**Background**
A civil protection service that builds its own field equipment needs a tracked rescue robot with a camera mast. It goes into damaged buildings ahead of the crew, looks behind and on top of debris for people, and sends pictures, heat and CO2 readings and sound to an operator outside.

**Goals**
- Climb stairs of up to 35° with 200 mm risers, and travel at 0.3 m/s.
- Raise the camera's eyes to 900 mm above the floor with a level view, and look in every direction.
- Pass an 800 mm doorway, and stow in a vehicle bay 800 long, 800 wide and 700 mm high.
- Weigh no more than 35 kg, so that two people can carry it.
- Climb for ten minutes on one battery. The battery is changed on site without disturbing mast or electronics.
- Stay put on stairs when stopped or without power, and not let the mast drop. One button on the robot stops every drive.
- Survive a hard landing off a step, or a caught camera head, without broken drives.

**Constraints**
- Two robots are built a year. It is a middle-priced product: cost matters, but less than getting the robot back.
- The supply is 12 V, with a steady driving load within 300 W. The service stocks sealed 12 V, 9 Ah lead batteries, 151 x 65 x 94 mm.
- It carries a laser scanner with a 50 x 50 mm body, and a stereo camera 157 wide, 47 deep and 36 mm high with lenses 120 mm apart.
- It works in dust, rubble and splashing water.
- The maker is a small machining and sheet-metal workshop. No moulds or dies can be paid for at this volume, and one fitter assembles each robot with hand tools.

**Design reasoning**

**What the stairs and the mast ask**

At 35° and 200 mm risers the step edges lie 200 / sin 35° = 349 mm apart. At 35 kg the slope pulls back with 343 N x sin 35° = 197 N. I estimate 0.5 kg for each mast link and 0.6 kg for the head. Reached out level, they load the shoulder with about 9 N m and the elbow with 3.4 N m.

**Getting over the steps in 800 mm**

1. *Short tracks with two front flippers.* To rest on two edges at all times, fixed tracks need 698 mm of contact. With 105 mm of wheel and cleat at each end they would be 908 mm long, too long for the bay. I use a 500 mm wheelbase and flippers with 276 mm between centres. Flat, they stretch the contact to about 770 mm; folded back, the robot is 710 mm long. They also lift the nose over the first riser, which is higher than the 105 mm axle.

2. *Both belts on one sleeve.* On each side a hollow 7075 sleeve carries the main and the flipper pulley. It runs in two 6906 bearings, and the flipper swings on a third. The flipper shaft passes through it, so no motor or cable sits in a flipper.

3. *Track drive.* Each 80 W gearmotor gives 5 N m at 84 rpm. A 32:15 chain stage makes that 10 N m at 39 rpm. With 560 mm of belt per turn, speed is 0.37 m/s. Both sides pull 2 x 10.1 / 0.089 = 227 N steadily and 337 N at the drivers' 10 A limit. Rail friction of about 0.2 adds 56 N to the slope's 197 N, so a 35 kg robot climbs slightly above the steady rating. The two 144 mm motors lie end to end with 4 mm between them, which sets the hull's 348 mm width.

4. *One shaft for both flippers.* Even with all the weight over the front axle, holding the nose up on the flipper tips takes 343 x 500 / 776 = 221 N there, or 61 N m. A chain stage like the tracks' would give only 15 N m. A 24:1 worm stage gives 74 N m steadily. Two gearboxes would allow separate angles, but cost a second motor and worm box. The bronze wheel slips on a tolerance ring at 110 N m, above the drive's 90 N m peak, to spare the teeth in a hard landing. If one flipper takes it all, the shaft's weakest section, a 17 mm hexagon, sees 110 / (0.188 x 17³) = about 120 MPa in shear; normalised C45 yields near 175. The notch at its 6 mm cross hole is still to be worked out.

**Raising the eyes and folding them away**

5. *Two links instead of one.* A single link from the 203 mm shoulder to a 900 mm eye would be 683 mm long. Laid back behind the scanner it would make the robot at least 884 mm long. Links of 413 and 375 mm fold to about 585 mm high and lift the lenses to 1,005 mm. Yaw, shoulder, elbow and tilt give four axes.

6. *Shoulder.* A standard servo gives about 1 N m steadily, far under the 9 needed. A 28:1 worm stage brings 11 N m, and its lead angle under 5° locks it without power while nothing shakes it. Two tolerance rings slip together at 22 N m when the head is caught, which limits the tooth force to 22 / 0.0175 = 1,260 N.

7. *Elbow.* A 15 mm servo and five spur stages, 19:1 in all, fit inside the 45 x 20 mm upper tube and give 4.6 N m. Disc springs press one wheel on a lining. Single springs in a row would press with 210 N and drag 0.21 N m, which holds only 0.21 x 13.9 = 2.9 of the 3.4 N m. Four nested pairs press with 300 N, and their 0.3 N m alone holds 0.3 x 13.9 = 4.2 N m.

8. *Yaw and tilt.* A 100-tooth gear on a 20-tooth pinion gives 5.1 N m, just what the reached-out mast asks on a 35° slope. That leaves no margin on estimated masses: if the weighed mast asks more, yaw needs a stronger servo. A brake holds 1 x 100 / 12 = 8.3 N m. A second 15 mm servo tilts the head directly: 0.8 N m against about 0.3. With its own drag alone the head could nod without power, so two disc springs press the right lug on a lining. The shim under them is chosen at assembly for a drag of 0.35 N m, which leaves the servo 0.8 - 0.35 = 0.45.

**Keeping dirt out and the battery reachable**

9. *Hull.* A folded 2 mm tub is screwed between 4 mm side plates. Foam under the deck and above the hatch is squeezed from 1.5 to 1 mm against shims. Lip seals guard the sleeve bearings on one side, and the bearings' own seals on the other.

10. *Battery.* It leaves through a floor hatch with eight screws. A hatch in the deck would lie under the folded mast.

11. *Stop.* The button's first contact cuts motors and servos. The second cuts the separate rail that feeds four spring-applied brakes, so they close even while the motors generate on a descent.

12. *Cables.* Six leads rise through a 16 mm way in the turret, and five go on through the left bar to the elbow. They are gripped on both sides of yaw, shoulder and elbow, with a loop between, so nothing slides over an edge.

**Making two a year**

- Tub, deck, hatch and tray: 5052 sheet, laser-cut and, where needed, folded. One 2 mm bend radius serves all.
- Side and flipper plates: 6061, laser-cut, with no folds.
- Bearing housings and spacers: turned 6061. Hub caps, idler axles and sleeves are 7075.
- Turret, feet, bar ends and wrist: milled 6061. Bars and upper link are sawn 6063 tube.
- Pulleys: turned acetal with milled teeth. Rails are routed polyethylene.
- Worms, mast axles and gear pins: 42CrMo4. Elbow gears are case-hardened 16MnCr5.
- Head shell, hoods and elbow cap: PA12 sintered from powder, which gives their thin walls without a mould.
- Bought: belts, chains, motors, servos, worm wheels, bearings, seals, brakes and instruments.

**Assembly and service**

1. Build the side frames with sleeves, motors and chains, and join them to the tub.
2. Set the worm box, boards and tray inside; add cross members and ledges.
3. Fit pulleys, belts and the outer side plates, whose 5 mm screw holes let them settle.
4. Mount the flippers and pass the shaft through. Only then screw down worm box and outer side plates, and tighten the main belts.
5. Fit the outer flipper plates with their hub caps, and tighten the flipper belts.
6. Build scanner and mast on the deck and thread the leads as the mast grows, then tie them and close the deck.
7. Put the battery in from below. Leads to deck and battery have 150 mm spare, so both can be drawn out for service.

**Check against the brief**

Not yet in the model: tail support, slip hubs and the head's boot and membranes. All of them hold up its release.

- Stairs: not yet met, and to be tested. Two edges are always bridged, but as an edge leaves the rear wheel the weight can fall behind the lower one, and the tail sags. To prevent that it must lie within 500 - 349 - 105 x tan 35° = 77 mm of the front axle, and track motors and battery sit over 240 mm back. A folding tail support must stop the robot from tipping over backwards; its length has to be worked out from the weighed balance. Motor heat at 35 kg is open too: ten minutes at 253 / 227 = 1.11 times the steady load must be worked out, and the chain geared lower if that is too hot.
- Speed: met, 0.37 m/s at rated motor speed.
- Eyes at 900 mm: met, 1,005 mm. All-round view: met, 180° each way.
- Doorway: met, 726 mm over the hub caps.
- Stowing: met without the tail support, 710 x 726 x about 585 mm. Folded, the support may add 800 - 710 = 90 mm to the length.
- Mass: estimated at 28 to 31 kg. To be weighed.
- Ten minutes of climbing: to be tested. At 300 W the battery gives 9 / 25 h = 22 minutes on paper, and lead cells give much less at that rate.
- Battery change: met; deck and mast stay closed, but the robot must be laid on its side.
- Steady 300 W: not shown yet. On the stairs at 35 kg, track motors at 160 x 253 / 227 = 178, brakes 27, main electronics 21, the 5 V rail at most 15 and servos at most 36 W make about 277. Rail friction of 0.3 instead of 0.2 would make it 297, so friction must be measured. Short peaks with the flippers exceed 300 W.
- Holding: yaw is met by calculation, 8.3 against 5.1 N m; track brakes, flipper brake and the linings of elbow and tilt are to be tested. So is the shoulder: shaking can make its worm creep, and it would then need a brake.
- Stop button: cuts all drives by its wiring; to be tested.
- Hard landing: the flippers have a clutch; its slip torque is to be tested. Whether the teeth bear 110 / 0.03 = 3,670 N, and sleeves and pulleys the shock, has to be calculated.
- Caught head: met only in part. The shoulder slips (its teeth's strength at 1,260 N is still to be checked), but yaw, elbow and tilt have no clutch, and a hard knock can damage their gears. Each needs a slip hub, set between its working load and what its teeth bear, both to be worked out; yaw and elbow must then be sensed beyond it.
- Dust and splashes: to be tested on the hull. The head is still open at lead slot, sound holes and sensor bay, and needs a boot, membranes and coated boards.
- Cost: not costed; parts and hours must be priced before release.
- Instruments: met. The 50 mm scanner has a 50.4 mm seat, the 157 mm camera a shell 177 mm wide inside.
- Radio to the operator: range through walls is to be tested.

Three more weak spots remain. The flippers cannot take separate angles. Yaw has no hard stop, so the controller must protect the leads. The controller must also stop the lower link at 145° near straight ahead, or it strikes the scanner.

design.py (build123d, millimetres) builds the pieces and their assembly, and ends with product, the parts list, where each made piece names the folder of its shop programs. Its other words: bodies: what moves as one, the first standing still; joins: how the copies of a body hold; joints: a tree, each at 0 in the pose drawn; couples: gears, screws, belts and cables; rolls: how it runs on the floor; cables: drawn only; order: each copy with the way it comes from, and how far; show: about six seconds of the product at work; along: threaded on before the wire is fixed; yearly: how many are made in a year; spec: the ratings, loads, sizes and flows of such a product; drives: what moves each axis; tools: tool points with their payload. Part 1 of 6:

FILE: design.py
"""A tracked rescue robot with two front flippers and a four-axis camera mast. It faces -x; its left is -y."""

import math
from functools import cache
from itertools import groupby

from build123d import *


# ---- Stock and screws
SHEET, PLATE, SIDE_PLATE, BEND_R = 2, 3, 4, 2
PITCH = {2: 0.4, 2.5: 0.45, 3: 0.5, 4: 0.7, 5: 0.8, 6: 1.0, 8: 1.25}  # ISO metric coarse
CORE = {2: 1.6, 2.5: 2.05, 3: 2.5, 4: 3.3, 5: 4.2, 6: 5.0, 8: 6.8}  # tap drills
CLEAR = {2: 2.4, 2.5: 2.9, 3: 3.4, 4: 4.5, 5: 5.5, 6: 6.6, 8: 9.0}  # clearance drills
SUNK = 2.24  # ISO 10642 head, in diameters
LEAD_IN, K5, SLIDE = 0.5, 0.01, 0.02  # the bearing seats of flipper worm and drive sleeves are K5 over their size; the other inner rings slide on, and theirs are SLIDE under
N7, PLASTIC_PRESS = 0.02, 0.08  # what a seat for an outer ring is under its size, in metal and in acetal
H7 = 0.02  # what the seat of an outer ring that slides in is over its size
SIDES = (-1, 1)  # left, right

# ---- Belts and pulleys: T10 with a K13 guide
AXLE_Z, WHEELBASE = 105, 500
BELT_PITCH, BELT_LAND, BELT_BACK = 10, 1.0, 1.5  # land and back lie so far from the pitch line
BELT_TOOTH = ((2.65, 0), (1.74, 2.5))  # half widths and depths
GUIDE_W, GUIDE_H, GUIDE_ANGLE = 13, 6.5, 20
PULLEY_TEETH, TIP_TEETH = 56, 26
PULLEY_R, TIP_R = (n * BELT_PITCH / math.tau for n in (PULLEY_TEETH, TIP_TEETH))
TRACK_Y, TRACK_W, TRACK_TEETH, TRACK_CLEATS, TRACK_CLEAT_T = 225, 95, 156, 40, 4.5
FLIPPER_Y, FLIPPER_W, FLIPPER_TEETH, FLIPPER_CLEATS, FLIPPER_CLEAT_T = 317.5, 75, 97, 35, 3.5
FLIPPER_CLEAT_H, FLIPPER_CLEAT_START = 14.5, -6
FLIPPER_L = 275.86  # centre distance of a 970 belt on 56 and 26 teeth
FLIPPER_TURN = 22 * 360 / PULLEY_TEETH
PULLEY_W, PULLEY_RIM, PULLEY_RIDGE, PULLEY_RIDGE_W, PULLEY_WEB, PULLEY_HUB = 44, 162, 154, 19, 5, 48
PULLEY_WINDOWS, PULLEY_WINDOW_D, PULLEY_WINDOW_R = 6, 40, 51
GAP_W, GAP_R, GAP_ANGLE = 6.6, 2.1, 25  # the tooth gaps have the cutter's round root
GROOVE_W, GROOVE_DEEP = 14.5, 7.5
TIP_HOLES, TIP_HOLE_D, TIP_HOLE_R = 8, 9, 24.5

# ---- Hull: foam under deck and hatch and silicone round the mast's leads keep out dust and splashes; the battery breathes through a membrane in the tail
HULL_OVER, HULL_HALF, HULL_HIGH = 72, 174, 64  # beyond the axles, beside the middle, above and below the axles
NOSE_X, TAIL_X, DECK_Z, FLOOR_Z = -HULL_OVER, WHEELBASE + HULL_OVER, AXLE_Z + HULL_HIGH, SHEET - HULL_HIGH
GASKET_T, GASKET_ROOM = 1.5, 1
DECK_SHIM, HATCH_SHIM = (3, 6, GASKET_ROOM), (4, 8, GASKET_ROOM)  # a ring round each screw limits the gasket's squeeze
RIM_Z = HULL_HIGH - SHEET - GASKET_ROOM
LIP, FLANGE_H, RELIEF = 22, 19, 1
LEDGE_W, LEDGE_H, LEDGE_L = 8, 12, TAIL_X - NOSE_X - 2 * (LIP + RELIEF)
SPACER_XS, SPACER_Z = (140, 250, 360), 55
SPACERS = [(x, z) for z in (-SPACER_Z, SPACER_Z) for x in SPACER_XS]
EDGE_SCREW_XS = (40, WHEELBASE - 40)
END_SCREWS = [(x, z) for x in (NOSE_X + 13, TAIL_X - 13) for z in (-35, 35)]
HULL_SCREWS = END_SCREWS + [(x, -SPACER_Z) for x in EDGE_SCREW_XS]
DECK_SCREW_XS = (-28, 48, 172, 270, 350, 440, 528)  # two of each row stand at the ends of the mast's ribs
DECK_SCREW_Y = HULL_HALF - LEDGE_W / 2 - 0.5
LIP_SCREW_IN, LIP_SCREW_YS = 14, (-120, -40, 40, 120)  # these draw the deck down on the lips of nose and tail
LIP_SCREWS = [(x, y) for x in (NOSE_X + LIP_SCREW_IN, TAIL_X - LIP_SCREW_IN) for y in LIP_SCREW_YS]
DECK_SCREWS = [(x, s * DECK_SCREW_Y) for s in SIDES for x in DECK_SCREW_XS] + LIP_SCREWS
CROSS_MEMBERS, CROSS_D, CROSS_TAP = [(190, 38), (400, 38)], 12, 14
JACK_AT, GROMMET_AT, GROMMET_HOLE, SCANNER_LEAD = (490, -72), (-36, 0), 12, 3.5
CLINCH_HOLE, CLINCH_BODY = {3: 4.2, 4: 5.4}, {3: (6.3, 1.5), 4: (7.9, 2)}  # self-clinching nuts

# ---- Track frames, by their distance from the middle
PLATE_R, TIP_PLATE_R = 83, 35  # the belts' teeth pass 2.6 over the plates' edges, and the rails stand 2.3 proud of them
INNER_Y, OUTER_Y = HULL_HALF + SIDE_PLATE, 272  # the faces of the track's room
FLIPPER_IN_Y, FLIPPER_OUT_Y = 282, 353  # the faces of the flipper's room
SPACER_D, SPACER_END, SPACER_TAP = 12, 8, 11
FLOAT_HOLE = 5  # round its M4 screws the outer side plate can settle 0.5 each way, with the sleeve's outer bearing
RAIL_T, RAIL_L, RAIL_H, RAIL_LUG, RAIL_RAMP, RAIL_FILLET = 8, 330, 13, 18, (20, 4), 8
RAIL_GAP = BELT_LAND + BELT_TOOTH[1][1] + 0.3  # from the pitch line
FLIPPER_SPACERS = [(158, -37), (158, 37)]
GUIDE_FROM, GUIDE_TO, GUIDE_RIM, GUIDE_CORNER = 100, 222, 12, 5
TENSIONER_D, TENSIONER_T, AXLE_NUT_T = 27, 3, 8
TENSIONER_PINS = [(0, -9.5), (0, 9.5)]  # for a pin spanner
TAKE_UP, CRANK_R, CRANK_PIN_L = (-2, 4), 7, 12  # the rear axle's travel, and the crank pins at its ends that draw it along
CRANK_TURN = -math.degrees(math.acos(sum(TAKE_UP) / 2 / CRANK_R))
TIP_SLOT = 3  # the tip axle's travel
IDLER_BEARING = (20, 32, 7)  # 6804
AXLE_SHOULDER, AXLE_TAP, IDLER_BORE = 23, 13, 28
CIRCLIPS = {20: (1.2, 19, 4, 2.6), 30: (1.5, 28.6, 5, 3.5), 40: (1.75, 37.5, 6, 4.4)}  # DIN 471: thickness, groove, lug, back
CLIP_SLOT = {20: 1.3, 30: 1.6, 40: 1.85}

# ---- Front axis
SLEEVE_BEARING, SEAL = (30, 47, 9), (35, 47, 7)  # 6906; DIN 3760
HOUSING_H, HOUSING_D, HOUSING_FLANGE, HOUSING_FLANGE_T, HOUSING_SPIGOT, HOUSING_SHOULDER = 19, 54, 72, 6, 52, 42
SPIGOT_L, SPIGOT_PLAY = 1.8, 0.2
HOUSING_SCREWS = [(31 * math.cos(math.radians(a)), 31 * math.sin(math.radians(a))) for a in (45, 135, 225, 315)]
SLEEVE_D, SLEEVE_BORE, SLEEVE_FROM, SLEEVE_TO = 30, 20.5, 152, 334
SLEEVE_FLANGE, SLEEVE_FLANGE_Y, SLEEVE_FLANGE_T, SLEEVE_SCREW_R = 55, 156, 6, 22.5
SLEEVE_SCREWS = [(SLEEVE_SCREW_R * math.cos(math.radians(a)), SLEEVE_SCREW_R * math.sin(math.radians(a))) for a in (45, 135, 225, 315)]
SHAFT_D, SHAFT_HALF, SHAFT_TAP, SHAFT_LEAD_IN = 20, 358, 18, 2.5
SHAFT_BUSH = (20, 23, 11.5, 30, 1.5)  # bore, outside, length, flange, flange's thickness
KEY_W, PULLEY_KEY_L, SLEEVE_KEY_DEEP, KEY_ROOM = 6, 20, 3, 0.2  # DIN 6885
PULLEY_KEY_YS = (TRACK_Y, 312)
MAIN_HUB = (INNER_Y + HOUSING_H - TRACK_Y, OUTER_Y - HOUSING_H - TRACK_Y)
FLIPPER_HUB = (FLIPPER_IN_Y + HOUSING_H - FLIPPER_Y, 11)
SLEEVE_SHIM = (30, 42, 1)  # its thickness is chosen to take up the end play of all that sits on the sleeve
HUB_NOSE, HUB_NOSE_H, HUB_NECK, HUB_PLAY = 35.5, 0.5, 42, 0.05
RING_FROM, RING_TO = OUTER_Y - HOUSING_H + SLEEVE_BEARING[2], FLIPPER_IN_Y + HOUSING_H - SLEEVE_BEARING[2]
RING_SCREW_Y = (OUTER_Y + FLIPPER_IN_Y) / 2  # between the two lip seals a set screw makes the seal ring turn with the sleeve
CAP_D, CAP_T = 72, 8
CAP_BOSS, CAP_FROM, CAP_TAP, CAP_CORE = 34, 336, 5.2, 6  # the core holes are short, so that the outer face stays whole
SHAFT_HEX, SHAFT_HEX_Y, CAP_HEX_DEEP, CAP_MOUTH = 17, CAP_FROM - 0.3, 21, 1.5
CAP_Y = FLIPPER_OUT_Y + SHEET
CAP_SCREWS = [(28 * math.cos(math.radians(a)), 28 * math.sin(math.radians(a))) for a in range(30, 360, 60)]

# ---- Gearmotors and chain stage, all of it
MOTOR_D, MOTOR_GEAR, MOTOR_CAN, MOTOR_BRAKE, MOTOR_ENCODER, MOTOR_PILOT, MOTOR_SHAFT, MOTOR_SHAFT_L = 42, 54, 66, 16, 8, 25, 10, 24
MOTOR_KEY, MOTOR_KEY_TOP, MOTOR_KEY_ZS, MOTOR_TAP = 3, 6.2, (6, 19), 9
MOTOR_SCREWS = [(17.5 * math.cos(math.radians(a)), 17.5 * math.sin(math.radians(a))) for a in (45, 135, 225, 315)]
TRACK_RATING, FLIPPER_RATING = (84, 5, 7.4), (72, 7.2, 8.7)  # rpm, rated N m, and N m at the drivers' limit of 10 A
CHAIN_PITCH, CHAIN_ROLLER, CHAIN_INSIDE, CHAIN_PLATE, CHAIN_HIGH, CHAIN_LINKS = 8, 5, 3, 1.7, 7.1, 84  # ISO 606, 05B-1
CHAIN_TEETH, CHAIN_WHEEL_T = (32, 15), 2.5
CHAIN_RS = [CHAIN_PITCH / 2 / math.sin(math.pi / n) for n in CHAIN_TEETH]
CHAIN_Y, MOTOR_X = SLEEVE_FLANGE_Y - CHAIN_WHEEL_T / 2, 241.04  # centre distance of 84 links
SPROCKET_HUB, SPROCKET_L = 26, 12
MOTOR_POST_L, MOTOR_SLOT, MOTOR_PLATE = 25, 6, (80, 84, 8)
MOTOR_POSTS = [(x, z) for x in (-28, 28) for z in (-34, 34)]
MOTOR_Y = HULL_HALF - MOTOR_POST_L - PLATE

# ---- Worm stages, all of it
PRESSURE_ANGLE, WORM_BACKLASH = 20, 0.12  # degrees; modules
FLIPPER_GEARS, SHOULDER_GEARS = (2.5, 8, 24), (1.25, 12, 28)  # axial module, the worm's diameter in modules, the wheel's teeth
FLIPPER_RATIO, SHOULDER_RATIO = FLIPPER_GEARS[2], SHOULDER_GEARS[2]  # the shoulder's worm climbs under 5 degrees and locks itself
WORM_DROP, SHOULDER_WORM_X = (module * (quotient + teeth) / 2 for module, quotient, teeth in (FLIPPER_GEARS, SHOULDER_GEARS))
WORM_Y, WORM_THREAD, WORM_HALF, WORM_BEARING, WORM_COLLAR, WORM_RUN_OUT, WORM_SOCKET = 105, 16, 42, (17, 35, 10), 21, 12, 19
WHEEL_FACE, WHEEL_HUB, WHEEL_HALF, WHEEL_PIN, WHEEL_PIN_Z = 18, 30, 20.3, 6, 14.5
CLUTCH_RING, CLUTCH_FLANGE, CLUTCH_END, CLUTCH_TORQUE = (40, 42, 15), (48, 2), 12.5, 110  # a tolerance ring lets the wheel slip on its hub at so many N m
BOX_FRONT, BOX_HALF, BOX_CHEEK, BOX_TOP, BOX_EYE, BOX_FOOT = -47, 32, 10, -20, 18, 26
BOX_WINDOW, BOX_RELIEF, BOX_FILLET = (58, 26, 3.5), (29, 1.5), 10
BOX_SHIM = (25, 35, 0.5)  # its thickness is chosen to set the worm's bearings
BOX_BORE_L = 2 * WORM_HALF + BOX_SHIM[2]
BOX_SCREWS, BOX_TAP, BOX_HOLE = [(x, y) for x in (-34, 18) for y in (-25, 25)], 10, 6.6  # wide holes and the thin floor let the box settle on the shaft
HOOD_R, HOOD_WALL, HOOD_BASE, HOOD_SCREWS, HOOD_TAP = 35, 1.5, 2.5, [(-30, 18.3), (30, -18.3)], 7
FLANGE_T, FLANGE_SIZE, FLANGE_TAP, FLANGE_PILOT = 6, (64, 42, 4), 10, MOTOR_PILOT + 0.03
FLANGE_SCREWS = [(y, z) for y in (-26, 26) for z in (-12, 12)]
ENCODER_D, ENCODER_T, ENCODER_TAP, ENCODER_COLLAR = 34, 10, 7, (30, 7)
ENCODER_SCREWS = [(-15, -16), (15, -16)]

# ---- Scanner
PEDESTAL, SCANNER, SCANNER_BODY, SCANNER_HEAD, SCANNER_CAP, SCANNER_CORNER = 56, 50, 33, 34, 3, 4.5
PEDESTAL_X, PEDESTAL_PLAY, PEDESTAL_BORE, PEDESTAL_WEB, PEDESTAL_TAP = NOSE_X + PEDESTAL / 2, 0.4, 32, 4, 10
PEDESTAL_SCREWS = [(1, -22), (1, 22), (22, -9), (22, 9)]
SCANNER_SCREWS, SCANNER_SPOT = [(-20, 20), (20, -20)], 6.5  # on the scanner's 40 mm centres

# ---- Turret; heights are above the deck
MAST_X, TURRET_D, DISC_Z, DISC_TOP, EAR_TOP, EAR_R, SHOULDER_Z = 96, 100, 3, 14, 44, 10, 34
YAW_BEARING, YAW_SHOULDER, YAW_HOLE, YAW_LIP, YAW_HOUSING_T = (60, 78, 10), 64, 72, 73, 13
YAW_SEAT_Z, YAW_PILOT = -SHEET - YAW_BEARING[2], 2
HUB_Z = YAW_SEAT_Z + YAW_PILOT + 0.2
YAW_SCREWS = [(44.5 * math.cos(math.radians(a)), 44.5 * math.sin(math.radians(a))) for a in range(30, 360, 60)]
YAW_MODULE, YAW_TEETH, YAW_GEAR_Z, YAW_GEAR_T = 1, (100, 20), -27, 10
YAW_SERVO_X = YAW_MODULE * sum(YAW_TEETH) / 2
YAW_BRAKE, BRAKE_PCD, BRAKE_DISC, BRAKE_ARMATURE, BRAKE_HUB, BRAKE_SLEEVE, BRAKE_HOLE = (56, 29), 48, (40.5, 5), 3, (14, 10), 5.5, 3.2
IDLER_TEETH, BRAKE_TEETH, BRAKE_SHIFT, BRAKE_CENTRES = 20, 12, 0.3, 16.3
IDLER_AT = (0, -YAW_MODULE * (YAW_TEETH[0] + IDLER_TEETH) / 2)
BRAKE_AT = (0, IDLER_AT[1] - BRAKE_CENTRES)
BRAKE_SCREWS = [(BRAKE_PCD / 2 * math.cos(math.radians(a)), BRAKE_PCD / 2 * math.sin(math.radians(a))) for a in (30, 150, 270)]
BRAKE_POST_L, BRAKE_PLATE_T, BRAKE_LOBE, IDLER_HUB, BRAKE_COLLAR, IDLER_PIN = 15, 6, 58, 16, 10, (8, 30)
BRAKE_SHAFT_KEY, BRAKE_KEY_DEEP = (2, 8), 1.2  # DIN 6885
HOUSING_FOOT = -SHEET - YAW_HOUSING_T
BRAKE_Z = HOUSING_FOOT - BRAKE_POST_L - BRAKE_PLATE_T
YAW_FLATS, YAW_FLAT_W = (-53, 73), 76  # the housing's faces for the ribs
RIB_T, RIB_HALF, RIB_DEEP, RIB_END, RIB_MIDDLE = 6, 162, 30, 12, 70  # two ribs carry the mast to the deck's edges
RIB_XS = (MAST_X + YAW_FLATS[0] - RIB_T / 2, MAST_X + YAW_FLATS[1] + RIB_T / 2)
RIB_SCREW_Y, RIB_TAP, RIB_END_Y, RIB_END_TAP = 28, 11.5, 154, 7.5
RIB_DECK_SCREWS = [(x, s * RIB_END_Y) for x in RIB_XS for s in SIDES]
GEAR_SCREWS, GEAR_TAP = [(20 * math.cos(math.radians(a)), 20 * math.sin(math.radians(a))) for a in (70, 160, 250)], 11.5
GEAR_DOWEL, GEAR_DOWEL_L, GEAR_DOWEL_IN = (-22, -10), 16, 8  # it clocks the gear to the turret, and so lines up the worm's bearings
GEAR_HOLES, GEAR_HOLE_D = [(40 * math.cos(math.radians(a)), 40 * math.sin(math.radians(a))) for a in range(60, 260, 24)], 11
CABLE_BORE, CABLE_OUT, CABLE_WAY_TOP = 16, (10, -18), 8  # the whole way is wide enough for the camera's plug
TOP_BEARING, FOOT_BEARING, WORM_WAY = (10, 26, 8), (8, 22, 7), 8.5  # 7000 and 708, angular contact, back to back
TOP_RELIEF, FOOT_RELIEF, BEARING_RELIEF = 19, 16, 1
WORM_TAPER, WORM_NUT, WORM_TAIL, STEM_COLLAR = (0, 4), (13, 4), 6, (14, 3)  # the stem tapers between its seats; two thin M8 x 1 nuts set the bearings
WORM_TAIL_Z = YAW_GEAR_Z - 2 * WORM_NUT[1] - 0.5
SHOULDER_THREAD, SHOULDER_WORM_FOOT, SHOULDER_FLAT = 8, -47, (0.5, 10)
COWL_BORE, COWL_WALL, COWL_BASE, COWL_TOP, COWL_WINDOW = 18.6, 1.2, (27, 2), 42.5, (11.4, -5, 19)  # the hood over the worm
COWL_SCREWS, COWL_EAR = [(SHOULDER_WORM_X + 15, s * 9) for s in SIDES], 8
SERVO_CASE, SERVO_AXIS, SERVO_UP, SERVO_EARS, SERVO_EAR_T, SERVO_COLLAR, SERVO_SPLINE = (40.4, 20, 36.7), 10.1, 10, 54.5, 2.5, (13, 1.6), (5.9, 3.8)  # standard servo
SERVO_HOLES = [(SERVO_AXIS - SERVO_CASE[0] / 2 + x, y) for x in (-24.75, 24.75) for y in (-5, 5)]
YAW_POST_L, SHOULDER_POST_L, YAW_SERVO_TURN, SHOULDER_SERVO_TURN, POST_TAP = 20, 35, 90, 60, 7
COUPLER_D, COUPLER_L, COUPLER_SCREW_Z = 14, 16.5, 11.5

# ---- Lower link: x runs up the link, z to its front
LOWER_L, LOWER_LIFT, BAR_W, BAR_T, TUBE_WALL = 413, 53, 20, 15, 1.5
BLOCK_L, BAR_END_L, PLUG_L, BOND = 20, 14, 28, 0.15  # BOND: the play of a plug in its tube, on each side
BLOCK_SLOT, BLOCK_FLOOR, BLOCK_NOTCH = (-11, 11), 7, (10.5, -3.5)  # the notch gives the leads room to bend: from x, and up to z
# The bars' feet sit in the block on two tolerance rings. Together they slip at 22 N m, just over the drive's peak, and so spare the sector's teeth when the head is caught
FOOT_RING, FOOT_TORQUE = (14, 16, 12), 11
SECTOR_FACE, SECTOR_HUB, SECTOR_HALF, SECTOR_CHORD, SECTOR_PIN, SECTOR_PIN_L, SECTOR_PIN_X = 10, 14, 10.8, 6.8, 4, 40, 11.5
DOWEL_SEAT, DOWEL_SLIP = SECTOR_PIN - 0.02, SECTOR_PIN + 0.02
PIVOT_D, PIVOT_PLAY, PIVOT_BUSH, END_PLAY = 8, 0.04, (8, 10, 5.5, 15, 1), 0.2
LINER_L = 10  # plain bushes that carry the axle on both sides of the sector
AXLE_END_Y, EAR_SCREW_Y, AXLE_FLAT = 49.5, 45, (0.5, 8)
PIN_D = 3
BAR_PIN_XS = (BLOCK_L + PLUG_L / 2, LOWER_L - BAR_END_L - PLUG_L / 2)
BAR_SLOT, BAR_SLOT_XS = (40, 15), (172, LOWER_L - 116)
BAR_TIE_XS, TIE_HOLE, TIE_RISE = (BAR_SLOT_XS[0] - 36, BAR_SLOT_XS[1] + 36), 4.8, 7.5  # a tie outside each slot grips the leads, so far from the wall
TIE_W, TIE_T, TIED_D = 2.5, 1, 9.4  # a cable tie's strap, and the mast's six leads in it
POT, POT_SHAFT, POT_FLAT, POT_ROTOR = (12, 11, 2.2), 4, 0.5, 6  # rotary position sensor for a D shaft: it reads 333 degrees, and has no stops
POT_SLOT, POT_SLOT_X, POT_TIP = 3, 8, 3.8  # it stands in the left foot, on the axle's tip, and so reads the link's true angle after a slip
AXLE_TIP_Y = -27.5
POT_Y, STUB_Y = AXLE_TIP_Y - 0.5, AXLE_TIP_Y - POT_TIP - 0.7

# ---- Upper link: x runs to the head, z to its top, y to the robot's left
UPPER_L, UPPER_LIFT, UPPER_W, UPPER_T, SEAM_X = 375, 44, 45, 20, 290
BAR_Y = UPPER_W / 2 + PIVOT_BUSH[4] + END_PLAY + BAR_T / 2  # the bars stand outside the upper link, and the turret's ears outside the bars
ELBOW_AXLE_L, EAR_Y = 2 * BAR_Y + BAR_T, BAR_Y + BAR_T / 2 + PIVOT_BUSH[4] + END_PLAY
FORK_X, FORK_CORNER = 12, 3.5
CORE_W, CORE_T = UPPER_W - 2 * (TUBE_WALL + BOND), UPPER_T - 2 * (TUBE_WALL + BOND)
ELBOW_MODULE, ELBOW_SHIFT, ELBOW_BACKLASH = 0.7, 0.3, 0.06
ELBOW_TEETH, PINION_TEETH, WHEEL_TEETH, SERVO_TEETH = 27, 12, 22, 16
LAST_X, STAGE_PITCH = ELBOW_MODULE * (ELBOW_TEETH + PINION_TEETH) / 2, ELBOW_MODULE * (WHEEL_TEETH + PINION_TEETH) / 2
STAGES = {  # from the elbow to the servo: the pinion's x, its teeth from and to in y, and the right face of its wheel
    "Last pinion": (LAST_X, (-11.6, 3.4), -17.6), "Third pinion": (LAST_X + STAGE_PITCH, (-17.6, -11.1), 4.4),
    "Second pinion": (LAST_X + 2 * STAGE_PITCH, (3.4, 10.4), -2.6), "First pinion": (LAST_X + 3 * STAGE_PITCH, (-10.8, 3.9), -16.8)}
FIRST_X, PIN_XS = STAGES["First pinion"][0], [STAGES[name][0] for name in ("Third pinion", "Second pinion")]
ELBOW_SERVO_X = FIRST_X + ELBOW_MODULE * (WHEEL_TEETH + SERVO_TEETH) / 2
GEAR_ROOM, ELBOW_GEAR_YS, ELBOW_HUB, SPUR_T = (-17.8, 10.6), (-11.1, 2.9), 14, 6
PINION_NECK, GEAR_PIN_D, GEAR_PIN_YS, GEAR_BUSH = 5.8, 4, (-20.7, 13.8), (4, 5.5, 3)
SENSOR_PIN_FIT, SENSOR_PIN_PRESS = (-0.02, 0.015), 6  # the sensor's pin slides into the last pinion, and is tight over its last 6
PINION_HEX, PINION_SEAT, PINION_SHOULDER, HEX_PLAY = 6, 7, 0.8, 0.06  # each wheel sits on a hexagon of its pinion: across flats, as turned, its shoulder, and play
LINING, DISC, DISC_H, DISCS, BRAKE_HEAD, BRAKE_Y, BRAKE_DRAG = (8, 16, 1), (4.2, 8, 0.4), 0.497, 8, (8.5, 4), 10.2, 0.3
DISC_STACK = DISCS // 2 * (DISC_H + DISC[2])  # nested pairs, set against each other: at this height they press with 300 N
STUD_Y, STUD_THREAD, SERVO_PINION_T = -20.6, 6, 4.8  # a stud in the servo's output runs in the frame's wall
BRAKE_KEY, STUD_KEY, BRAKE_RELIEF = (3, 2), (2, 1.6), (2.3, 0.9)  # hexagon sockets, and the relief of the brake pin's thread
# A magnetic sensor reads the last pinion's 315 degrees. It has no dead band, and its zero is set in the main board
ANGLE_SENSOR, MAGNET, MAGNET_Y, MAGNET_GAP, SENSOR_GROOVE = (8, 3), (2, 5, 2.5), 14.4, 0.7, 3
SENSOR_Y, SENSOR_SEAT = MAGNET_Y + MAGNET[2] + MAGNET_GAP, ANGLE_SENSOR[0] + 0.1
FRAME_NOOK_X, FRAME_LEDGE_X, FRAME_WALL_X, FRAME_L, POCKET_R, NOOK_R = 54.6, 92.6, 103, 118, 2.6, 1.6
LANE_Y, LANE_MOUTH, LANE_FLOOR = 15.4, (19, 50), -4.5  # the leads enter from below, and pass the gears behind a wall
FLOOR_NOTCH = (52, 10.9)  # to x, from y: it is open to the fork, so that the leads, laid in the lane, slide in with the frame
SHOE_XS, SHOE_Y, SHOE_T, SHOE_SLOT_X, SHOE_SCREWS, SHOE_TAP = (22, 54), 6.6, 3, 46.5, [(31.5, 13), (43, 13)], 6.5  # a shoe lines the notch
HORN_ROD, HORN_Z, HORN_TIP, HORN_TIE_X, HORN_BEAD = 6, -18.4, 5, 9, (7.6, 2)  # the leads are tied to a horn on the shoe
HORN_Y = SHOE_Y + HORN_ROD / 2
FRAME_SCREWS, CORE_TAP = [(111, -9), (111, 7)], 7.5
ELBOW_CAP_R, ELBOW_CAP_WALL, ELBOW_CAP_L, BARB_X, BARB_YS = 10.6, 1.2, 21, 17, (-19, 7)  # it closes the fork over the gears
BARB, BARB_HOLE = (2.4, 1.8, 0.7), 3.2
MINI_CASE, MINI_AXIS, MINI_LUG, MINI_COLLAR, MINI_SPLINE = (35.5, 15, 25.5), 7.2, (10.2, 2.5, 20), (8, 1), (5, 4.5)  # 15 mm servo
MINI_HOLES = [(35, -MINI_CASE[2] / 2 + z) for z in (-6, 6)]
ELBOW_SERVO_Y, TILT_SERVO_Y = -10.4, 18.9
WRIST_PLUG, WRIST_ROOM, WRIST_FLOOR, WRIST_WAY_FLOOR = 24, (-12.5, 19.5), 8, 6.4
WRIST_LEDGE, WRIST_LANE, WRIST_NOTCH = (-41.5, -31), -6.5, 11
WRIST_SCREWS = [(SEAM_X - UPPER_L - WRIST_PLUG / 2, y) for y in (-16.7, 16.7)]

# ---- Head, from its tilt axis
HEAD_BACK, HEAD_DEEP, HEAD_W, HEAD_FOOT, HEAD_H, HEAD_WALL = -13, 78, 182, -21, 63, 2.5
HEAD_FRONT, HEAD_MID = HEAD_BACK - HEAD_DEEP, HEAD_FOOT + HEAD_H / 2
LUG_T, LUG_R, TILT_BUSH = 4.4, 11, (5, 7, 5, 11, 1)
LUG_Y = UPPER_W / 2 + LINING[2]  # on the right a lining fills the gap, and holds the head's tilt
TILT_SHOULDER, TILT_SPRING, TILT_SHIM, TILT_DRAG = 8, (5.2, 10, 0.5), (5, 10, 0.5), 0.35  # the shim's thickness is chosen to set the drag
TILT_SPRING_H = (UPPER_W / 2 + TILT_SHOULDER - LUG_Y - LUG_T - TILT_BUSH[4] - TILT_SHIM[2]) / 2
HORN_HUB, HORN_D, HORN_T, HORN_SCREW_R = 9, 20, 2, 7.6
BOARD_T, FACE_X, FACE_PLAY, FACE_REST = 1.6, HEAD_FRONT + 2, 0.3, 6
LENS_Y, LENS_Z, LENS_D, LENS_L, LENS_THREAD, LENS_THREAD_L, LENS_BORE = 60, 14, 11, 43, 9, 5, 6
FOCUS_SCREW_Z = 8  # under each tube a set screw holds the lens where it is slid into focus
CAMERA, CAMERA_SCREW_Y = (47, 157, 36), 60
CAMERA_PLUG, CAMERA_PLUG_AT, CAMERA_SOCKET = (10, 16, 8), (33, -14), (5, 12, 4)  # under the camera
CAMERA_X = HEAD_BACK - HEAD_WALL - CAMERA[0]
BAY_W, BAY_FOOT, BAY_WALL = 62, -7.5, 1.5
HEAD_SLOT_Y, HEAD_SLOT_Z, HEAD_SLOT, COAX_Z, COAX_HOLE = 9.5, -10.5, (16, 13, 3), -9.5, 5
SPEAKER, SPEAKER_AT, MIC, MIC_AT = (28, 5), (-40, 65), (9.7, 4.5), (-50, 30)
AERIAL_D, AERIAL_L, AERIAL_LEAN, AERIAL_FOOT = 11, 118, 23, (12, 45, 9)
SMA_D, SMA_PITCH, SMA_HEX, SMA_ZS = 6.35, 25.4 / 36, (8, 2), (5, -6, -14)  # RP-SMA, 1/4-36: the jack's tip, shoulder and tail
SHELF_L, SHELF_W, SHELF_T, SHELF_RIB_Z = 26, 14, 3, 28

# ---- Electrics in the hull, all of it
STANDOFF_D, STANDOFF_L, BOARD_EDGE, BOARD_HOLE = 4.2, 8, 4, 3.2
DRIVER_BOARD, MAIN_BOARD, POWER_BOARD = (76, 56), (84, 64), (100, 72)
DRIVERS_AT, MAIN_AT, POWER_AT = [(168, -18), (168, 46), (88, 46)], (50, -96), (156, -96)
SOCKETS = {  # their middles, on each board
    "Driver board": {"supply": (8.5, 21), "motor": (33, 0), "bus in": (-24, 22), "bus out": (-11, 22), "encoder": (-21.25, -23), "joint": (-6.5, -23), "loop": (22, -24)},
    "Main board": {"supply": (34, -12), "bus": (34, 10), "shoulder": (-2, 26), "yaw": (14, 26), "infrared": (-35, 10), "ultrasonic": (-35, -10),
                   "mast": (-21.5, -27), "elbow": (0.5, -27), "angle": (16, -27), "audio": (28, -27)},
    "Power board": {"keyed": (42, -20), "main": (-44, 0), "stop": (33, 4.5), "coil": (43, 8), "computer": (30, -31), "network": (19, -31), "radio": (8, -31),
                    "yaw brake": (-3, 31), "flipper brake": (8, 31), "right brake": (19, 31), "left brake": (30, 31)},
    "Sensor board": {"mast": (-54, -18.5), "sensors": (-41, 8), "tilt": (-76, -18.5), "speaker": (76, -16), "microphone": (43, -16)}}
BATTERY, BATTERY_X, STRAP_W, STRAP_FOOT, STRAP_TAB, STRAP_PLAY = (65, 151, 94), 308, 24, 30, (30, 22), 1
PAD, PAD_ROOM = (50, 120, 6), 4  # foam on the hatch that presses the battery up into its strap
HATCH, HATCH_WAY, HATCH_Z = (102, 184, 8), (71, 155, 3), -SHEET - GASKET_ROOM  # the battery comes out through the floor; the hatch's top, from the floor's
HATCH_SCREWS = [(BATTERY_X + x, y) for x in (-44, 44) for y in (-84, -28, 28, 84)]
STRAP_H, STRAP_SCREW_Y = HATCH_Z + PAD_ROOM + BATTERY[2], HATCH[1] / 2 + 6
TRAY, TRAY_X, BUFFER_D, BUFFER_H, BUFFER_TAP = (166, 304, 6), 437, 15, 15, 4
BUFFERS = [(TRAY_X + x, y) for x in (-73, 73) for y in (-40, 40)]
TRAY_Z = FLOOR_Z + BUFFER_H + SHEET
CASES = {  # length, width, height, and where it stands
    "Computer": ((101, 115, 27), (421, -93)), "Network switch": ((96, 60, 25), (421, 0)), "Access point": ((100, 100, 22), (421, 99)),
    "Inertial unit": ((44, 58, 22), (497, -118)), "CAN converter": ((30, 56, 18), (500, 120)),
    "Fuse block": ((58, 54, 34), (314, -141)), "Motor fuses": ((24, 48, 30), (280, 118)), "Contactor": ((48, 40, 42), (322, 140)),
    "Infrared ranger": ((18, 44, 14), (-45, 0))}
ON_TRAY, ON_FLOOR = list(CASES)[:5], list(CASES)[5:]
PORTS = {  # the face that each socket of a cased unit is on, and how far from that face's middle
    "Computer": {"audio": ("front", -47), "supply": ("front", -31), "scanner": ("front", -13), "camera": ("front", 5),
                 "inertial": ("rear", 16), "bus": ("rear", 32), "network": ("rear", 48)},
    "Network switch": {"supply": ("front", -12), "computer": ("rear", -17), "camera": ("rear", 0), "radio": ("rear", 17)},
    "Access point": {"supply": ("front", -29), "aerial": ("front", -3), "network": ("rear", -34)},
    "Inertial unit": {"computer": ("rear", 0)}, "CAN converter": {"computer": ("rear", -12), "bus": ("rear", 12)}, "Infrared ranger": {"signal": ("rear", 0)},
    "Fuse block": {"plus": ("right", -18), "minus": ("right", 16), "return": ("top", -21), "main": ("top", -7), "charger": ("top", 7), "key": ("top", 21),
                   "keyed return": ("front", 10)},
    "Contactor": {"motors": ("top", -15), "main": ("top", 0), "coil": ("top", 15)},
    "Motor fuses": {"left": ("front", -15), "right": ("front", 0), "flippers": ("front", 15), "supply": ("top", -12), "return": ("top", 12)}}
PORT, FACES = (12, 7, 6), {"front": (-1, 0, 0), "rear": (1, 0, 0), "left": (0, -1, 0), "right": (0, 1, 0), "top": (0, 0, 1)}
CASE_SCREW_IN, RANGER_WINDOW = 6, (24, 9)
STOP_Y, KEY_Y, SONAR_Y, REAR_CAMERA_Y = -90, -30, 30, 90
STOP_D, KEY_D, SONAR_D, REAR_LENS_D, REAR_CAMERA, PANEL_PLAY = 16, 22, 18, 14, (38, 44, 30), 0.3
KEY_NOTCH = (3.2, 12.95)  # IEC 60947-5-1: it keeps the key switch from turning
BREATHER_D, BREATHER_AT = 12, (140, 40)  # high on the tail, where the battery's gas collects
GUARD, GUARD_CORNER, GUARD_HOLE, GUARD_SCREWS = (64, 56, 32), 8, 22, [(0, -20), (0, 20)]  # its two wings stand 5 beyond the stop button's head


def case_screws(name):
    (_, width, _), (x, y) = CASES[name]
    return [(x, y + s * (width / 2 - CASE_SCREW_IN)) for s in SIDES]


def board_holes(size, at=(0, 0)):
    return [(at[0] + i * (size[0] / 2 - BOARD_EDGE), at[1] + j * (size[1] / 2 - BOARD_EDGE)) for i in SIDES for j in SIDES]


def servo_holes(x, turn):
    return [tuple(Vector(x, 0) + Vector(*p).rotate(Axis.Z, turn))[:2] for p in SERVO_HOLES]


BOARD_POSTS = [p for size, at in [*((DRIVER_BOARD, at) for at in DRIVERS_AT), (MAIN_BOARD, MAIN_AT), (POWER_BOARD, POWER_AT)] for p in board_holes(size, at)]
YAW_POSTS, SHOULDER_POSTS = servo_holes(YAW_SERVO_X, YAW_SERVO_TURN), servo_holes(SHOULDER_WORM_X, SHOULDER_SERVO_TURN)
REAR_CAMERA_SCREWS = [REAR_CAMERA_Y + s * (REAR_CAMERA[1] / 2 - CASE_SCREW_IN) for s in SIDES]
FLOOR_HOLES = [
    *((p, STANDOFF_D) for p in BOARD_POSTS), *(((x, WORM_Y + y), BOX_HOLE) for x, y in BOX_SCREWS), *((p, CLEAR[4]) for p in BUFFERS),
    *(((BATTERY_X, s * STRAP_SCREW_Y), CLEAR[4]) for s in SIDES), *((p, CLEAR[3]) for name in ON_FLOOR for p in case_screws(name)),
    *((p, CLINCH_HOLE[4]) for p in HATCH_SCREWS)]
TAIL_HOLES = [
    *(((y, 0), d + PANEL_PLAY) for y, d in ((STOP_Y, STOP_D), (KEY_Y, KEY_D), (SONAR_Y, SONAR_D), (REAR_CAMERA_Y, REAR_LENS_D))),
    *(((y, 0), CLEAR[3]) for y in REAR_CAMERA_SCREWS), *(((STOP_Y + y, z), CLINCH_HOLE[4]) for y, z in GUARD_SCREWS), (BREATHER_AT, BREATHER_D + PANEL_PLAY)]


# ======== Features that many pieces share
UP, DOWN = (Align.CENTER, Align.CENTER, Align.MIN), (Align.CENTER, Align.CENTER, Align.MAX)
OVER, TO_RIGHT, TO_LEFT, TO_REAR, TO_FRONT = Rot(180, 0, 0), Rot(-90, 0, 0), Rot(90, 0, 0), Rot(0, 90, 0), Rot(0, -90, 0)  # z turned to -z, +y, -y, +x, -x


def bore(d, depth):
    """A hole that goes down from the current places."""
    Cylinder(d / 2, depth, align=DOWN, mode=Mode.SUBTRACT)


def core_depth(m, depth):
    return depth + 2 * PITCH[m]


def tapped(m, depth):
    """A blind thread with its core hole."""
    bore(m, depth)
    bore(CORE[m], core_depth(m, depth))


def countersink(m):
    Cone(CLEAR[m] / 2, SUNK * m / 2, (SUNK * m - CLEAR[m]) / 2, align=DOWN, mode=Mode.SUBTRACT)


def lead_in(d, size=LEAD_IN):
    Cone(d / 2, d / 2 + size, size, align=DOWN, mode=Mode.SUBTRACT)


def holes(places, d):
    """Round holes in the current sketch."""
    with Locations(*places):
        Circle(d / 2, mode=Mode.SUBTRACT)


def slab(x0, x1, y0, y1, z0, z1, mode=Mode.ADD):
    with Locations(((x0 + x1) / 2, (y0 + y1) / 2, (z0 + z1) / 2)):
        Box(abs(x1 - x0), abs(y1 - y0), abs(z1 - z0), mode=mode)


def corners(section):
    """The (radius, z) outline of a turned piece from its (diameter, z) or (diameter, z, chamfer) corners."""
    points, outline = [Vector(p[0] / 2, p[1]) for p in section], []
    for k, (p, given) in enumerate(zip(points, section)):
        outline += [p + (q - p).normalized() * given[2] for q in (points[k - 1], points[(k + 1) % len(points)])] if len(given) > 2 else [p]
    return [(p.X, p.Y) for p in outline]


def half_section(section):
    with BuildSketch(Plane.XZ) as sketch:
        with BuildLine():
            Polyline(*corners(section), close=True)
        make_face()
    return sketch.sketch


def folded(plane, points):
    """The section of a folded sheet, from the corners of its middle line."""
    with BuildSketch(plane) as sketch:
        with BuildLine():
            FilletPolyline(*points, radius=BEND_R + SHEET / 2)
        trace(line_width=SHEET)
    return sketch.sketch


def two_circles(r1, r2, apart):
    """The outline that wraps a circle at the origin and another on +x."""
    sin = (r1 - r2) / apart
    cos = math.sqrt(1 - sin * sin)
    a, b = (r1 * sin, r1 * cos), (apart + r2 * sin, r2 * cos)
    with BuildSketch() as sketch:
        with BuildLine():
            Line(a, b)
            ThreePointArc(b, (apart + r2, 0), (b[0], -b[1]))
            Line((b[0], -b[1]), (a[0], -a[1]))
            ThreePointArc((a[0], -a[1]), (-r1, 0), a)
        make_face()
    return sketch.sketch


def on_loop(s, r1, r2, apart, arcs=None):
    """The place s along a belt, clockwise from its end at -x: x along the belt, y outward. arcs: each wheel's way round, if not its circle."""
    a = math.asin((r1 - r2) / apart)
    round1, round2 = arcs or (math.tau * r1, math.tau * r2)
    first, run, last = round1 * (0.25 + a / math.tau), apart * math.cos(a), round2 * (0.25 - a / math.tau)
    half = first + run + last
    s %= 2 * half
    way, s = (1, s) if s <= half else (-1, 2 * half - s)
    if s < first:
        normal = math.pi - math.tau * s / round1
        p = Vector(r1 * math.cos(normal), r1 * math.sin(normal))
    elif s < first + run:
        normal = math.pi / 2 - a
        p = Vector(r1 * math.sin(a) + (s - first) * math.cos(a), r1 * math.cos(a) - (s - first) * math.sin(a))
    else:
        normal = math.tau * (half - s) / round2
        p = Vector(apart + r2 * math.cos(normal), r2 * math.sin(normal))
    return Location((p.X, way * p.Y, 0), (0, 0, way * math.degrees(normal) - 90))


def at_angle(r, angle):
    return r * math.cos(angle), r * math.sin(angle)


def tip_diameter(module, teeth, shift=0.0):
    return module * (teeth + 2 + 2 * shift)


def half_tooth(r, module, teeth, shift, backlash):
    """Half the angle that an involute tooth takes at a radius."""
    pitch, angle = module * teeth / 2, math.radians(PRESSURE_ANGLE)
    thick, roll = module * (math.pi / 2 + 2 * shift * math.tan(angle)) - backlash, math.acos(min(pitch * math.cos(angle) / r, 1))
    return thick / 2 / pitch + math.tan(angle) - angle - math.tan(roll) + roll


def involute(module, teeth, shift=0.0, backlash=0.0):
    """The outline of a gear, with a tooth on +x."""
    tip, half = tip_diameter(module, teeth, shift) / 2, lambda r: half_tooth(r, module, teeth, shift, backlash)
    root = tip - 2.25 * module
    foot = max(module * teeth / 2 * math.cos(math.radians(PRESSURE_ANGLE)), root)
    edges = []
    for k in range(teeth):
        mid, step = math.tau * k / teeth, math.tau / teeth
        for way in (-1, 1):
            edges.append(Edge.make_three_point_arc(*(at_angle(r, mid + way * half(r)) for r in (foot, (foot + tip) / 2, tip))))
            if foot > root:
                edges.append(Edge.make_line(at_angle(root, mid + way * half(foot)), at_angle(foot, mid + way * half(foot))))
        edges.append(Edge.make_three_point_arc(at_angle(tip, mid - half(tip)), at_angle(tip, mid), at_angle(tip, mid + half(tip))))
        edges.append(Edge.make_three_point_arc(at_angle(root, mid + half(foot)), at_angle(root, mid + step / 2), at_angle(root, mid + step - half(foot))))
    return Face(Wire(edges))


def hobbed_flank(gears, r, z, way):
    """The angle to which a hob like the worm, rolling by, opens a gap at a radius and a height."""
    module, quotient, teeth = gears
    pitch, centre, reached = module * teeth / 2, module * (quotient + teeth) / 2, []
    for angle in (math.radians(k / 4) for k in range(-160, 161)):
        x, y = centre - r * math.cos(angle), r * math.sin(angle)
        height = math.hypot(x, z) / module - quotient / 2  # over the hob's pitch cylinder, in modules
        if height <= 1.25:
            flank = way * (math.pi / 4 + WORM_BACKLASH / 2 - height * math.tan(math.radians(PRESSURE_ANGLE))) + math.atan2(z, x) / 2
            reached.append(way * (angle - (y - module * flank) / pitch))
    return way * max(reached)


def worm_wheel_rim(gears, face):
    """A right-hand wheel whose throat and teeth wrap round the worm, with a tooth on +x."""
    module, quotient, teeth = gears
    centre, outside, sections = module * (quotient + teeth) / 2, module * (teeth / 2 + 1.5), []
    for z in (face * k / 5.8 for k in range(-3, 4)):
        root = centre - math.sqrt((module * (quotient / 2 + 1.15)) ** 2 - z * z)
        tip = min(outside, centre - math.sqrt(max((module * (quotient / 2 - 1)) ** 2 - z * z, 0))) + 0.25 * module
        a, b = ([(*at_angle(r, hobbed_flank(gears, r, z, way)), z) for r in (root + (tip - root) * k / 5 for k in range(6))] for way in SIDES)
        sections.append(Wire([Edge.make_spline(a), Edge.make_line(a[-1], b[-1]), Edge.make_spline(b[::-1]), Edge.make_line(b[0], a[0])]))
    gap = Solid.make_loft(sections)
    with BuildPart() as rim:
        Cylinder(outside, face)
        Torus(centre, module * (quotient / 2 - 1), mode=Mode.SUBTRACT)
        with PolarLocations(0, teeth, 180 / teeth):
            add(gap, mode=Mode.SUBTRACT)
    return rim.part


def worm_sizes(gears):
    """Tip and root diameter, lead, and the groove's width at its root."""
    module, quotient, _ = gears
    return module * (quotient + 2), module * (quotient - 2.5), math.pi * module, module * (math.pi / 2 - 2.5 * math.tan(math.radians(PRESSURE_ANGLE)))

def worm_groove(gears, half):
    """The turns of a right-hand groove that passes +x at z = 0."""
    tip, root, lead, floor = worm_sizes(gears)
    top = floor / 2 + (tip / 2 + 0.2 - root / 2) * math.tan(math.radians(PRESSURE_ANGLE))
    section = Face(Wire.make_polygon([(root / 2, 0, -floor / 2), (tip / 2 + 0.2, 0, -top), (tip / 2 + 0.2, 0, top), (root / 2, 0, floor / 2)]))
    turn = Solid.sweep(section, Wire([Edge.make_helix(lead, lead, root / 2)]), is_frenet=True)
    reach = math.ceil((half + top) / lead)
    return [turn.moved(Pos(0, 0, k * lead)) for k in range(-reach, reach)]


def gap_outline(radius):
    """One T10 tooth gap on +x of a pulley: mouth, end of the flank, root."""
    lean = math.radians(GAP_ANGLE)
    centre = radius - (GAP_W / 2 - GAP_R / math.cos(lean)) / math.tan(lean)
    return (radius + 1, GAP_W / 2 + math.tan(lean)), (centre - GAP_R * math.sin(lean), GAP_R * math.cos(lean)), (centre - GAP_R, 0)


def gap_start(teeth):
    return 180 / teeth if teeth == PULLEY_TEETH else 0


def tooth_gaps(radius, teeth):
    mouth, flank, root = gap_outline(radius)
    with BuildSketch() as gap:
        with BuildLine():
            ThreePointArc(flank, root, (flank[0], -flank[1]))
            Polyline((flank[0], -flank[1]), (mouth[0], -mouth[1]), mouth, flank)
        make_face()
    with BuildSketch() as gaps:
        with PolarLocations(0, teeth, gap_start(teeth)):
            add(gap.sketch)
    return gaps.sketch


def sprocket_outline(teeth):
    """05B teeth with a gap on +x: roller seats and flanks are arcs, tips are straight."""
    pitch, seat, step = CHAIN_PITCH / 2 / math.sin(math.pi / teeth), 0.51 * CHAIN_ROLLER, math.tau / teeth
    span = math.radians(62 - 45 / teeth)
    end = Vector(pitch - seat * math.cos(span), seat * math.sin(span))
    tip = Vector(*at_angle(pitch + 0.3 * CHAIN_PITCH, step / 2 - 0.45 / pitch))
    edges = []
    for k in range(teeth):
        spin = lambda v, way=1: Vector(v.X, way * v.Y).rotate(Axis.Z, math.degrees(k * step))
        edges.append(Edge.make_three_point_arc(spin(end, -1), spin(Vector(pitch - seat, 0)), spin(end)))
        edges += [Edge.make_tangent_arc(spin(end, way), spin(Vector(math.sin(span), math.cos(span)), way), spin(tip, way)) for way in SIDES]
        edges.append(Edge.make_line(spin(tip), spin(Vector(tip.X, -tip.Y).rotate(Axis.Z, math.degrees(step)))))
    return Face(Wire(edges))


def hexagon(z, across, turn=0):
    with BuildSketch(Plane.XY.offset(z)) as sketch:
        RegularPolygon(across / 2, 6, major_radius=False, rotation=turn)
    return sketch.sketch


def key_socket(across, depth):
    """A drilled and broached hexagon that goes down from z = 0."""
    with BuildPart() as socket:
        Cylinder(across / 2, depth + 0.5, align=DOWN)
        extrude(hexagon(0, across + HEX_PLAY), -depth)
    return socket.part


def keyway(top, z0, z1, width=KEY_W):
    slab(0, top, -width / 2, width / 2, z0, z1, Mode.SUBTRACT)


def key_seat(floor, z, length, width=KEY_W):
    """A closed keyway on +x of a shaft."""
    with BuildSketch(Plane.YZ.offset(floor)) as seat:
        with Locations((0, z)):
            SlotOverall(length, width, rotation=90)
    return seat.sketch


# ======== Hull
BEND_OUT = BEND_R + SHEET
PANEL_HALF = HULL_HALF - BEND_OUT  # the tub's faces, up to their side bends
WALL_FLANGE = (BEND_OUT + RELIEF - HULL_HIGH, RIM_Z - BEND_OUT - RELIEF)
FLOOR_FLANGE = (NOSE_X + LIP + RELIEF, TAIL_X - LIP - RELIEF)


@cache
def make_hull_tub():
    mid, side = SHEET / 2, HULL_HALF - SHEET / 2
    low, top, nose, tail = mid - HULL_HIGH, RIM_Z - mid, NOSE_X + mid, TAIL_X - mid
    with BuildPart() as tub:
        extrude(folded(Plane.XZ, [(NOSE_X + LIP, top), (nose, top), (nose, low), (tail, low), (tail, top), (TAIL_X - LIP, top)]), PANEL_HALF, both=True)
        for s in SIDES:
            extrude(folded(Plane.YZ.offset(FLOOR_FLANGE[0]), [(s * (PANEL_HALF - 1), low), (s * side, low), (s * side, FLANGE_H - HULL_HIGH)]), FLOOR_FLANGE[1] - FLOOR_FLANGE[0], dir=(1, 0, 0))
            for x, end in ((nose, NOSE_X + LIP), (tail, TAIL_X - LIP)):
                extrude(folded(Plane.XY.offset(WALL_FLANGE[0]), [(x, s * (PANEL_HALF - 1)), (x, s * side), (end, s * side)]), WALL_FLANGE[1] - WALL_FLANGE[0], dir=(0, 0, 1))
        with BuildSketch(Plane.XZ):
            with Locations(*HULL_SCREWS, *SPACERS[:len(SPACER_XS)]):
                Circle(CLEAR[4] / 2)
        extrude(amount=HULL_HALF, both=True, mode=Mode.SUBTRACT)
        with BuildSketch(Plane.XY.offset(FLOOR_Z)):
            for at, d in FLOOR_HOLES:
                with Locations(at):
                    Circle(d / 2)
            with Locations(CASES["Infrared ranger"][1]):
                SlotOverall(*RANGER_WINDOW, rotation=90)
            with Locations((BATTERY_X, 0)):
                RectangleRounded(*HATCH_WAY)
        extrude(amount=-SHEET, mode=Mode.SUBTRACT)
        with Locations(*[(x, y, RIM_Z) for x, y in LIP_SCREWS]):
            bore(CLINCH_HOLE[3], SHEET)
        with BuildSketch(Plane.YZ.offset(TAIL_X)):
            for at, d in TAIL_HOLES:
                with Locations(at):
                    Circle(d / 2)
            with Locations((KEY_Y, 0)):
                Rectangle(*KEY_NOTCH, align=(Align.CENTER, Align.MIN))
        extrude(amount=-SHEET, mode=Mode.SUBTRACT)
    return tub.part


@cache
def make_deck():
    with BuildPart() as deck:
        with BuildSketch():
            with Locations((WHEELBASE / 2, 0)):
                RectangleRounded(TAIL_X - NOSE_X, 2 * HULL_HALF - 0.6, 1.5)
            holes([(MAST_X, 0)], YAW_HOLE)
            holes([(MAST_X + x, y) for x, y in YAW_SCREWS] + [(PEDESTAL_X + x, y) for x, y in PEDESTAL_SCREWS], CLEAR[4])
            holes([GROMMET_AT], GROMMET_HOLE)
            holes([JACK_AT], 8 + PANEL_PLAY)
            holes(DECK_SCREWS + RIB_DECK_SCREWS, CLEAR[3])
        extrude(amount=-SHEET)
        with Locations(*DECK_SCREWS, *RIB_DECK_SCREWS):
            countersink(3)
    return deck.part


RIB_HOLES = [(s * RIB_SCREW_Y, -YAW_HOUSING_T / 2) for s in SIDES]


@cache
def make_deck_rib():
    with BuildPart() as rib:
        with BuildSketch() as outline:
            Polygon((-RIB_HALF, 0), (-RIB_HALF, -RIB_END), (-RIB_MIDDLE, -RIB_DEEP), (RIB_MIDDLE, -RIB_DEEP), (RIB_HALF, -RIB_END), (RIB_HALF, 0), align=None)
            fillet([v for v in outline.vertices() if v.Y < -1], 3)
            holes(RIB_HOLES, CLEAR[4])
        extrude(amount=RIB_T / 2, both=True)
        with Locations(*[Pos(s * RIB_END_Y, 0, 0) * TO_RIGHT for s in SIDES]):
            tapped(3, RIB_END_TAP)
    return rib.part


@cache
def make_battery_hatch():
    with BuildPart() as hatch:
        with BuildSketch():
            with Locations((BATTERY_X, 0)):
                RectangleRounded(*HATCH)
            holes(HATCH_SCREWS, CLEAR[4])
        extrude(amount=PLATE)
        with Locations(*[Pos(x, y) * OVER for x, y in HATCH_SCREWS]):
            countersink(4)
    return hatch.part


@cache
def make_hatch_gasket():
    with BuildPart() as gasket:
        with BuildSketch():
            with Locations((BATTERY_X, 0)):
                RectangleRounded(*HATCH)
                RectangleRounded(*HATCH_WAY, mode=Mode.SUBTRACT)
            holes(HATCH_SCREWS, HATCH_SHIM[1] + 0.2)
        extrude(amount=GASKET_T)
    return gasket.part


@cache
def make_stop_guard():
    (width, high, deep), mid = GUARD, SHEET / 2
    with BuildPart() as guard:
        extrude(folded(Plane.XZ, [(mid - width / 2, deep), (mid - width / 2, mid), (width / 2 - mid, mid), (width / 2 - mid, deep)]), high / 2, both=True)
        fillet(guard.edges().filter_by(Axis.X).group_by(Axis.Z)[-1], GUARD_CORNER)
        with Locations((0, 0, SHEET)):
            bore(GUARD_HOLE, SHEET)
            with Locations(*GUARD_SCREWS):
                bore(CLEAR[4], SHEET)
    return guard.part


@cache
def make_deck_gasket():
    with BuildPart() as gasket:
        with BuildSketch():
            with Locations((WHEELBASE / 2, 0)):
                RectangleRounded(TAIL_X - NOSE_X - 2, 2 * HULL_HALF - 0.6, 1.5)
                RectangleRounded(TAIL_X - NOSE_X - 2 * LIP + 4, 2 * (HULL_HALF - LEDGE_W - 1), 3, mode=Mode.SUBTRACT)
            holes(DECK_SCREWS, DECK_SHIM[1] + 0.2)
        extrude(amount=GASKET_T)
    return gasket.part


LEDGE_HOLE_XS = sorted([*SPACER_XS, *EDGE_SCREW_XS])
LEDGE_TAP_Y = HULL_HALF - LEDGE_W / 2 - DECK_SCREW_Y


@cache
def make_deck_ledge():
    with BuildPart() as ledge:
        Box(LEDGE_L, LEDGE_W, LEDGE_H)
        with Locations(*[Pos(x - WHEELBASE / 2, LEDGE_W / 2, 0) * TO_RIGHT for x in LEDGE_HOLE_XS]):
            bore(CLEAR[4], LEDGE_W)
        with Locations(*[(x - WHEELBASE / 2, LEDGE_TAP_Y, LEDGE_H / 2) for x in DECK_SCREW_XS]):
            bore(3, LEDGE_H)
    return ledge.part


@cache
def make_cross_member():
    with BuildPart() as member:
        Cylinder(CROSS_D / 2, 2 * HULL_HALF)
        with Locations(Pos(0, 0, HULL_HALF), Pos(0, 0, -HULL_HALF) * OVER):
            tapped(6, CROSS_TAP)
    return member.part


# ======== Track frames
CRANK_HOLE = PIN_D + 0.2


def side_outline():
    with BuildSketch() as outline:
        with Locations((WHEELBASE / 2, 0)):
            SlotCenterToCenter(WHEELBASE, 2 * PLATE_R)
        holes([(0, 0)], HOUSING_SPIGOT + SPIGOT_PLAY)
        with Locations((WHEELBASE + sum(TAKE_UP) / 2, 0)):  # a T: the axle's screw slides along its bar, and the crank pin in its stem
            SlotCenterToCenter(TAKE_UP[1] - TAKE_UP[0], CLEAR[6], mode=Mode.SUBTRACT)
            with Locations((0, -CRANK_R / 2)):
                SlotCenterToCenter(CRANK_R, CRANK_HOLE, rotation=90, mode=Mode.SUBTRACT)
        holes(HOUSING_SCREWS, CLEAR[4])
    return outline.sketch


INNER_M4 = HULL_SCREWS + [(x, SPACER_Z) for x in EDGE_SCREW_XS]
INNER_POSTS = [(MOTOR_X + x, z) for x, z in MOTOR_POSTS]


@cache
def make_inner_side_plate():
    with BuildPart() as plate:
        with BuildSketch():
            add(side_outline())
            holes(SPACERS, CLEAR[4])
            holes(CROSS_MEMBERS, CLEAR[6])
            holes(INNER_M4, 4)
            holes(INNER_POSTS, CLEAR[5])
        extrude(amount=SIDE_PLATE)
    return plate.part


@cache
def make_outer_side_plate():
    with BuildPart() as plate:
        with BuildSketch():
            add(side_outline())
            holes(SPACERS, FLOAT_HOLE)
        extrude(amount=SHEET)
    return plate.part


def spacer_section(length):
    return [(0, 0), (SPACER_END, 0, LEAD_IN), (SPACER_END, RAIL_T), (SPACER_D, RAIL_T, 0.3), (SPACER_D, length - RAIL_T, 0.3), (SPACER_END, length - RAIL_T), (SPACER_END, length, LEAD_IN), (0, length)]


def spacer(length):
    with BuildPart() as post:
        revolve(half_section(spacer_section(length)), Axis.Z)
        with Locations(Pos(0, 0, length), OVER):
            tapped(4, SPACER_TAP)
    return post.part


@cache
def make_track_spacer():
    return spacer(OUTER_Y - INNER_Y)


@cache
def make_flipper_spacer():
    return spacer(FLIPPER_OUT_Y - FLIPPER_IN_Y)


RAIL_HOLES, RAIL_HOLE = [(x - WHEELBASE / 2, 0) for x in SPACER_XS], SPACER_END + 0.1


@cache
def make_track_rail():
    top, end = PULLEY_R - RAIL_GAP - SPACER_Z, RAIL_L / 2
    with BuildPart() as rail:
        with BuildSketch() as outline:
            Polygon((-end, top - RAIL_H), (end, top - RAIL_H), (end, top - RAIL_RAMP[1]), (end - RAIL_RAMP[0], top), (RAIL_RAMP[0] - end, top), (-end, top - RAIL_RAMP[1]), align=None)
            with Locations(*[(x, (top - RAIL_H) / 2) for x, _ in RAIL_HOLES]):
                SlotCenterToCenter(top - RAIL_H, RAIL_LUG, rotation=90)
            fillet([v for v in outline.vertices() if abs(v.Y - top + RAIL_H) < 0.01 and abs(v.X) < end - 1], RAIL_FILLET)
            holes(RAIL_HOLES, RAIL_HOLE)
        extrude(amount=RAIL_T)
    return rail.part


@cache
def make_flipper_guide():
    lean = math.asin((PULLEY_R - TIP_R) / FLIPPER_L)
    edge = lambda x, inset=0: (PULLEY_R - RAIL_GAP - inset - x * math.sin(lean)) / math.cos(lean)
    spine = FLIPPER_SPACERS[0][0]
    with BuildPart() as guide:
        with BuildSketch() as outline:
            Polygon((GUIDE_FROM, -edge(GUIDE_FROM)), (GUIDE_TO, -edge(GUIDE_TO)), (GUIDE_TO, edge(GUIDE_TO)), (GUIDE_FROM, edge(GUIDE_FROM)), align=None)
            for x0, x1 in ((GUIDE_FROM - 1, spine - GUIDE_RIM), (spine + GUIDE_RIM, GUIDE_TO + 1)):
                Polygon((x0, -edge(x0, GUIDE_RIM)), (x1, -edge(x1, GUIDE_RIM)), (x1, edge(x1, GUIDE_RIM)), (x0, edge(x0, GUIDE_RIM)), align=None, mode=Mode.SUBTRACT)
            fillet(outline.vertices(), GUIDE_CORNER)
            holes(FLIPPER_SPACERS, RAIL_HOLE)
        extrude(amount=RAIL_T)
    return guide.part
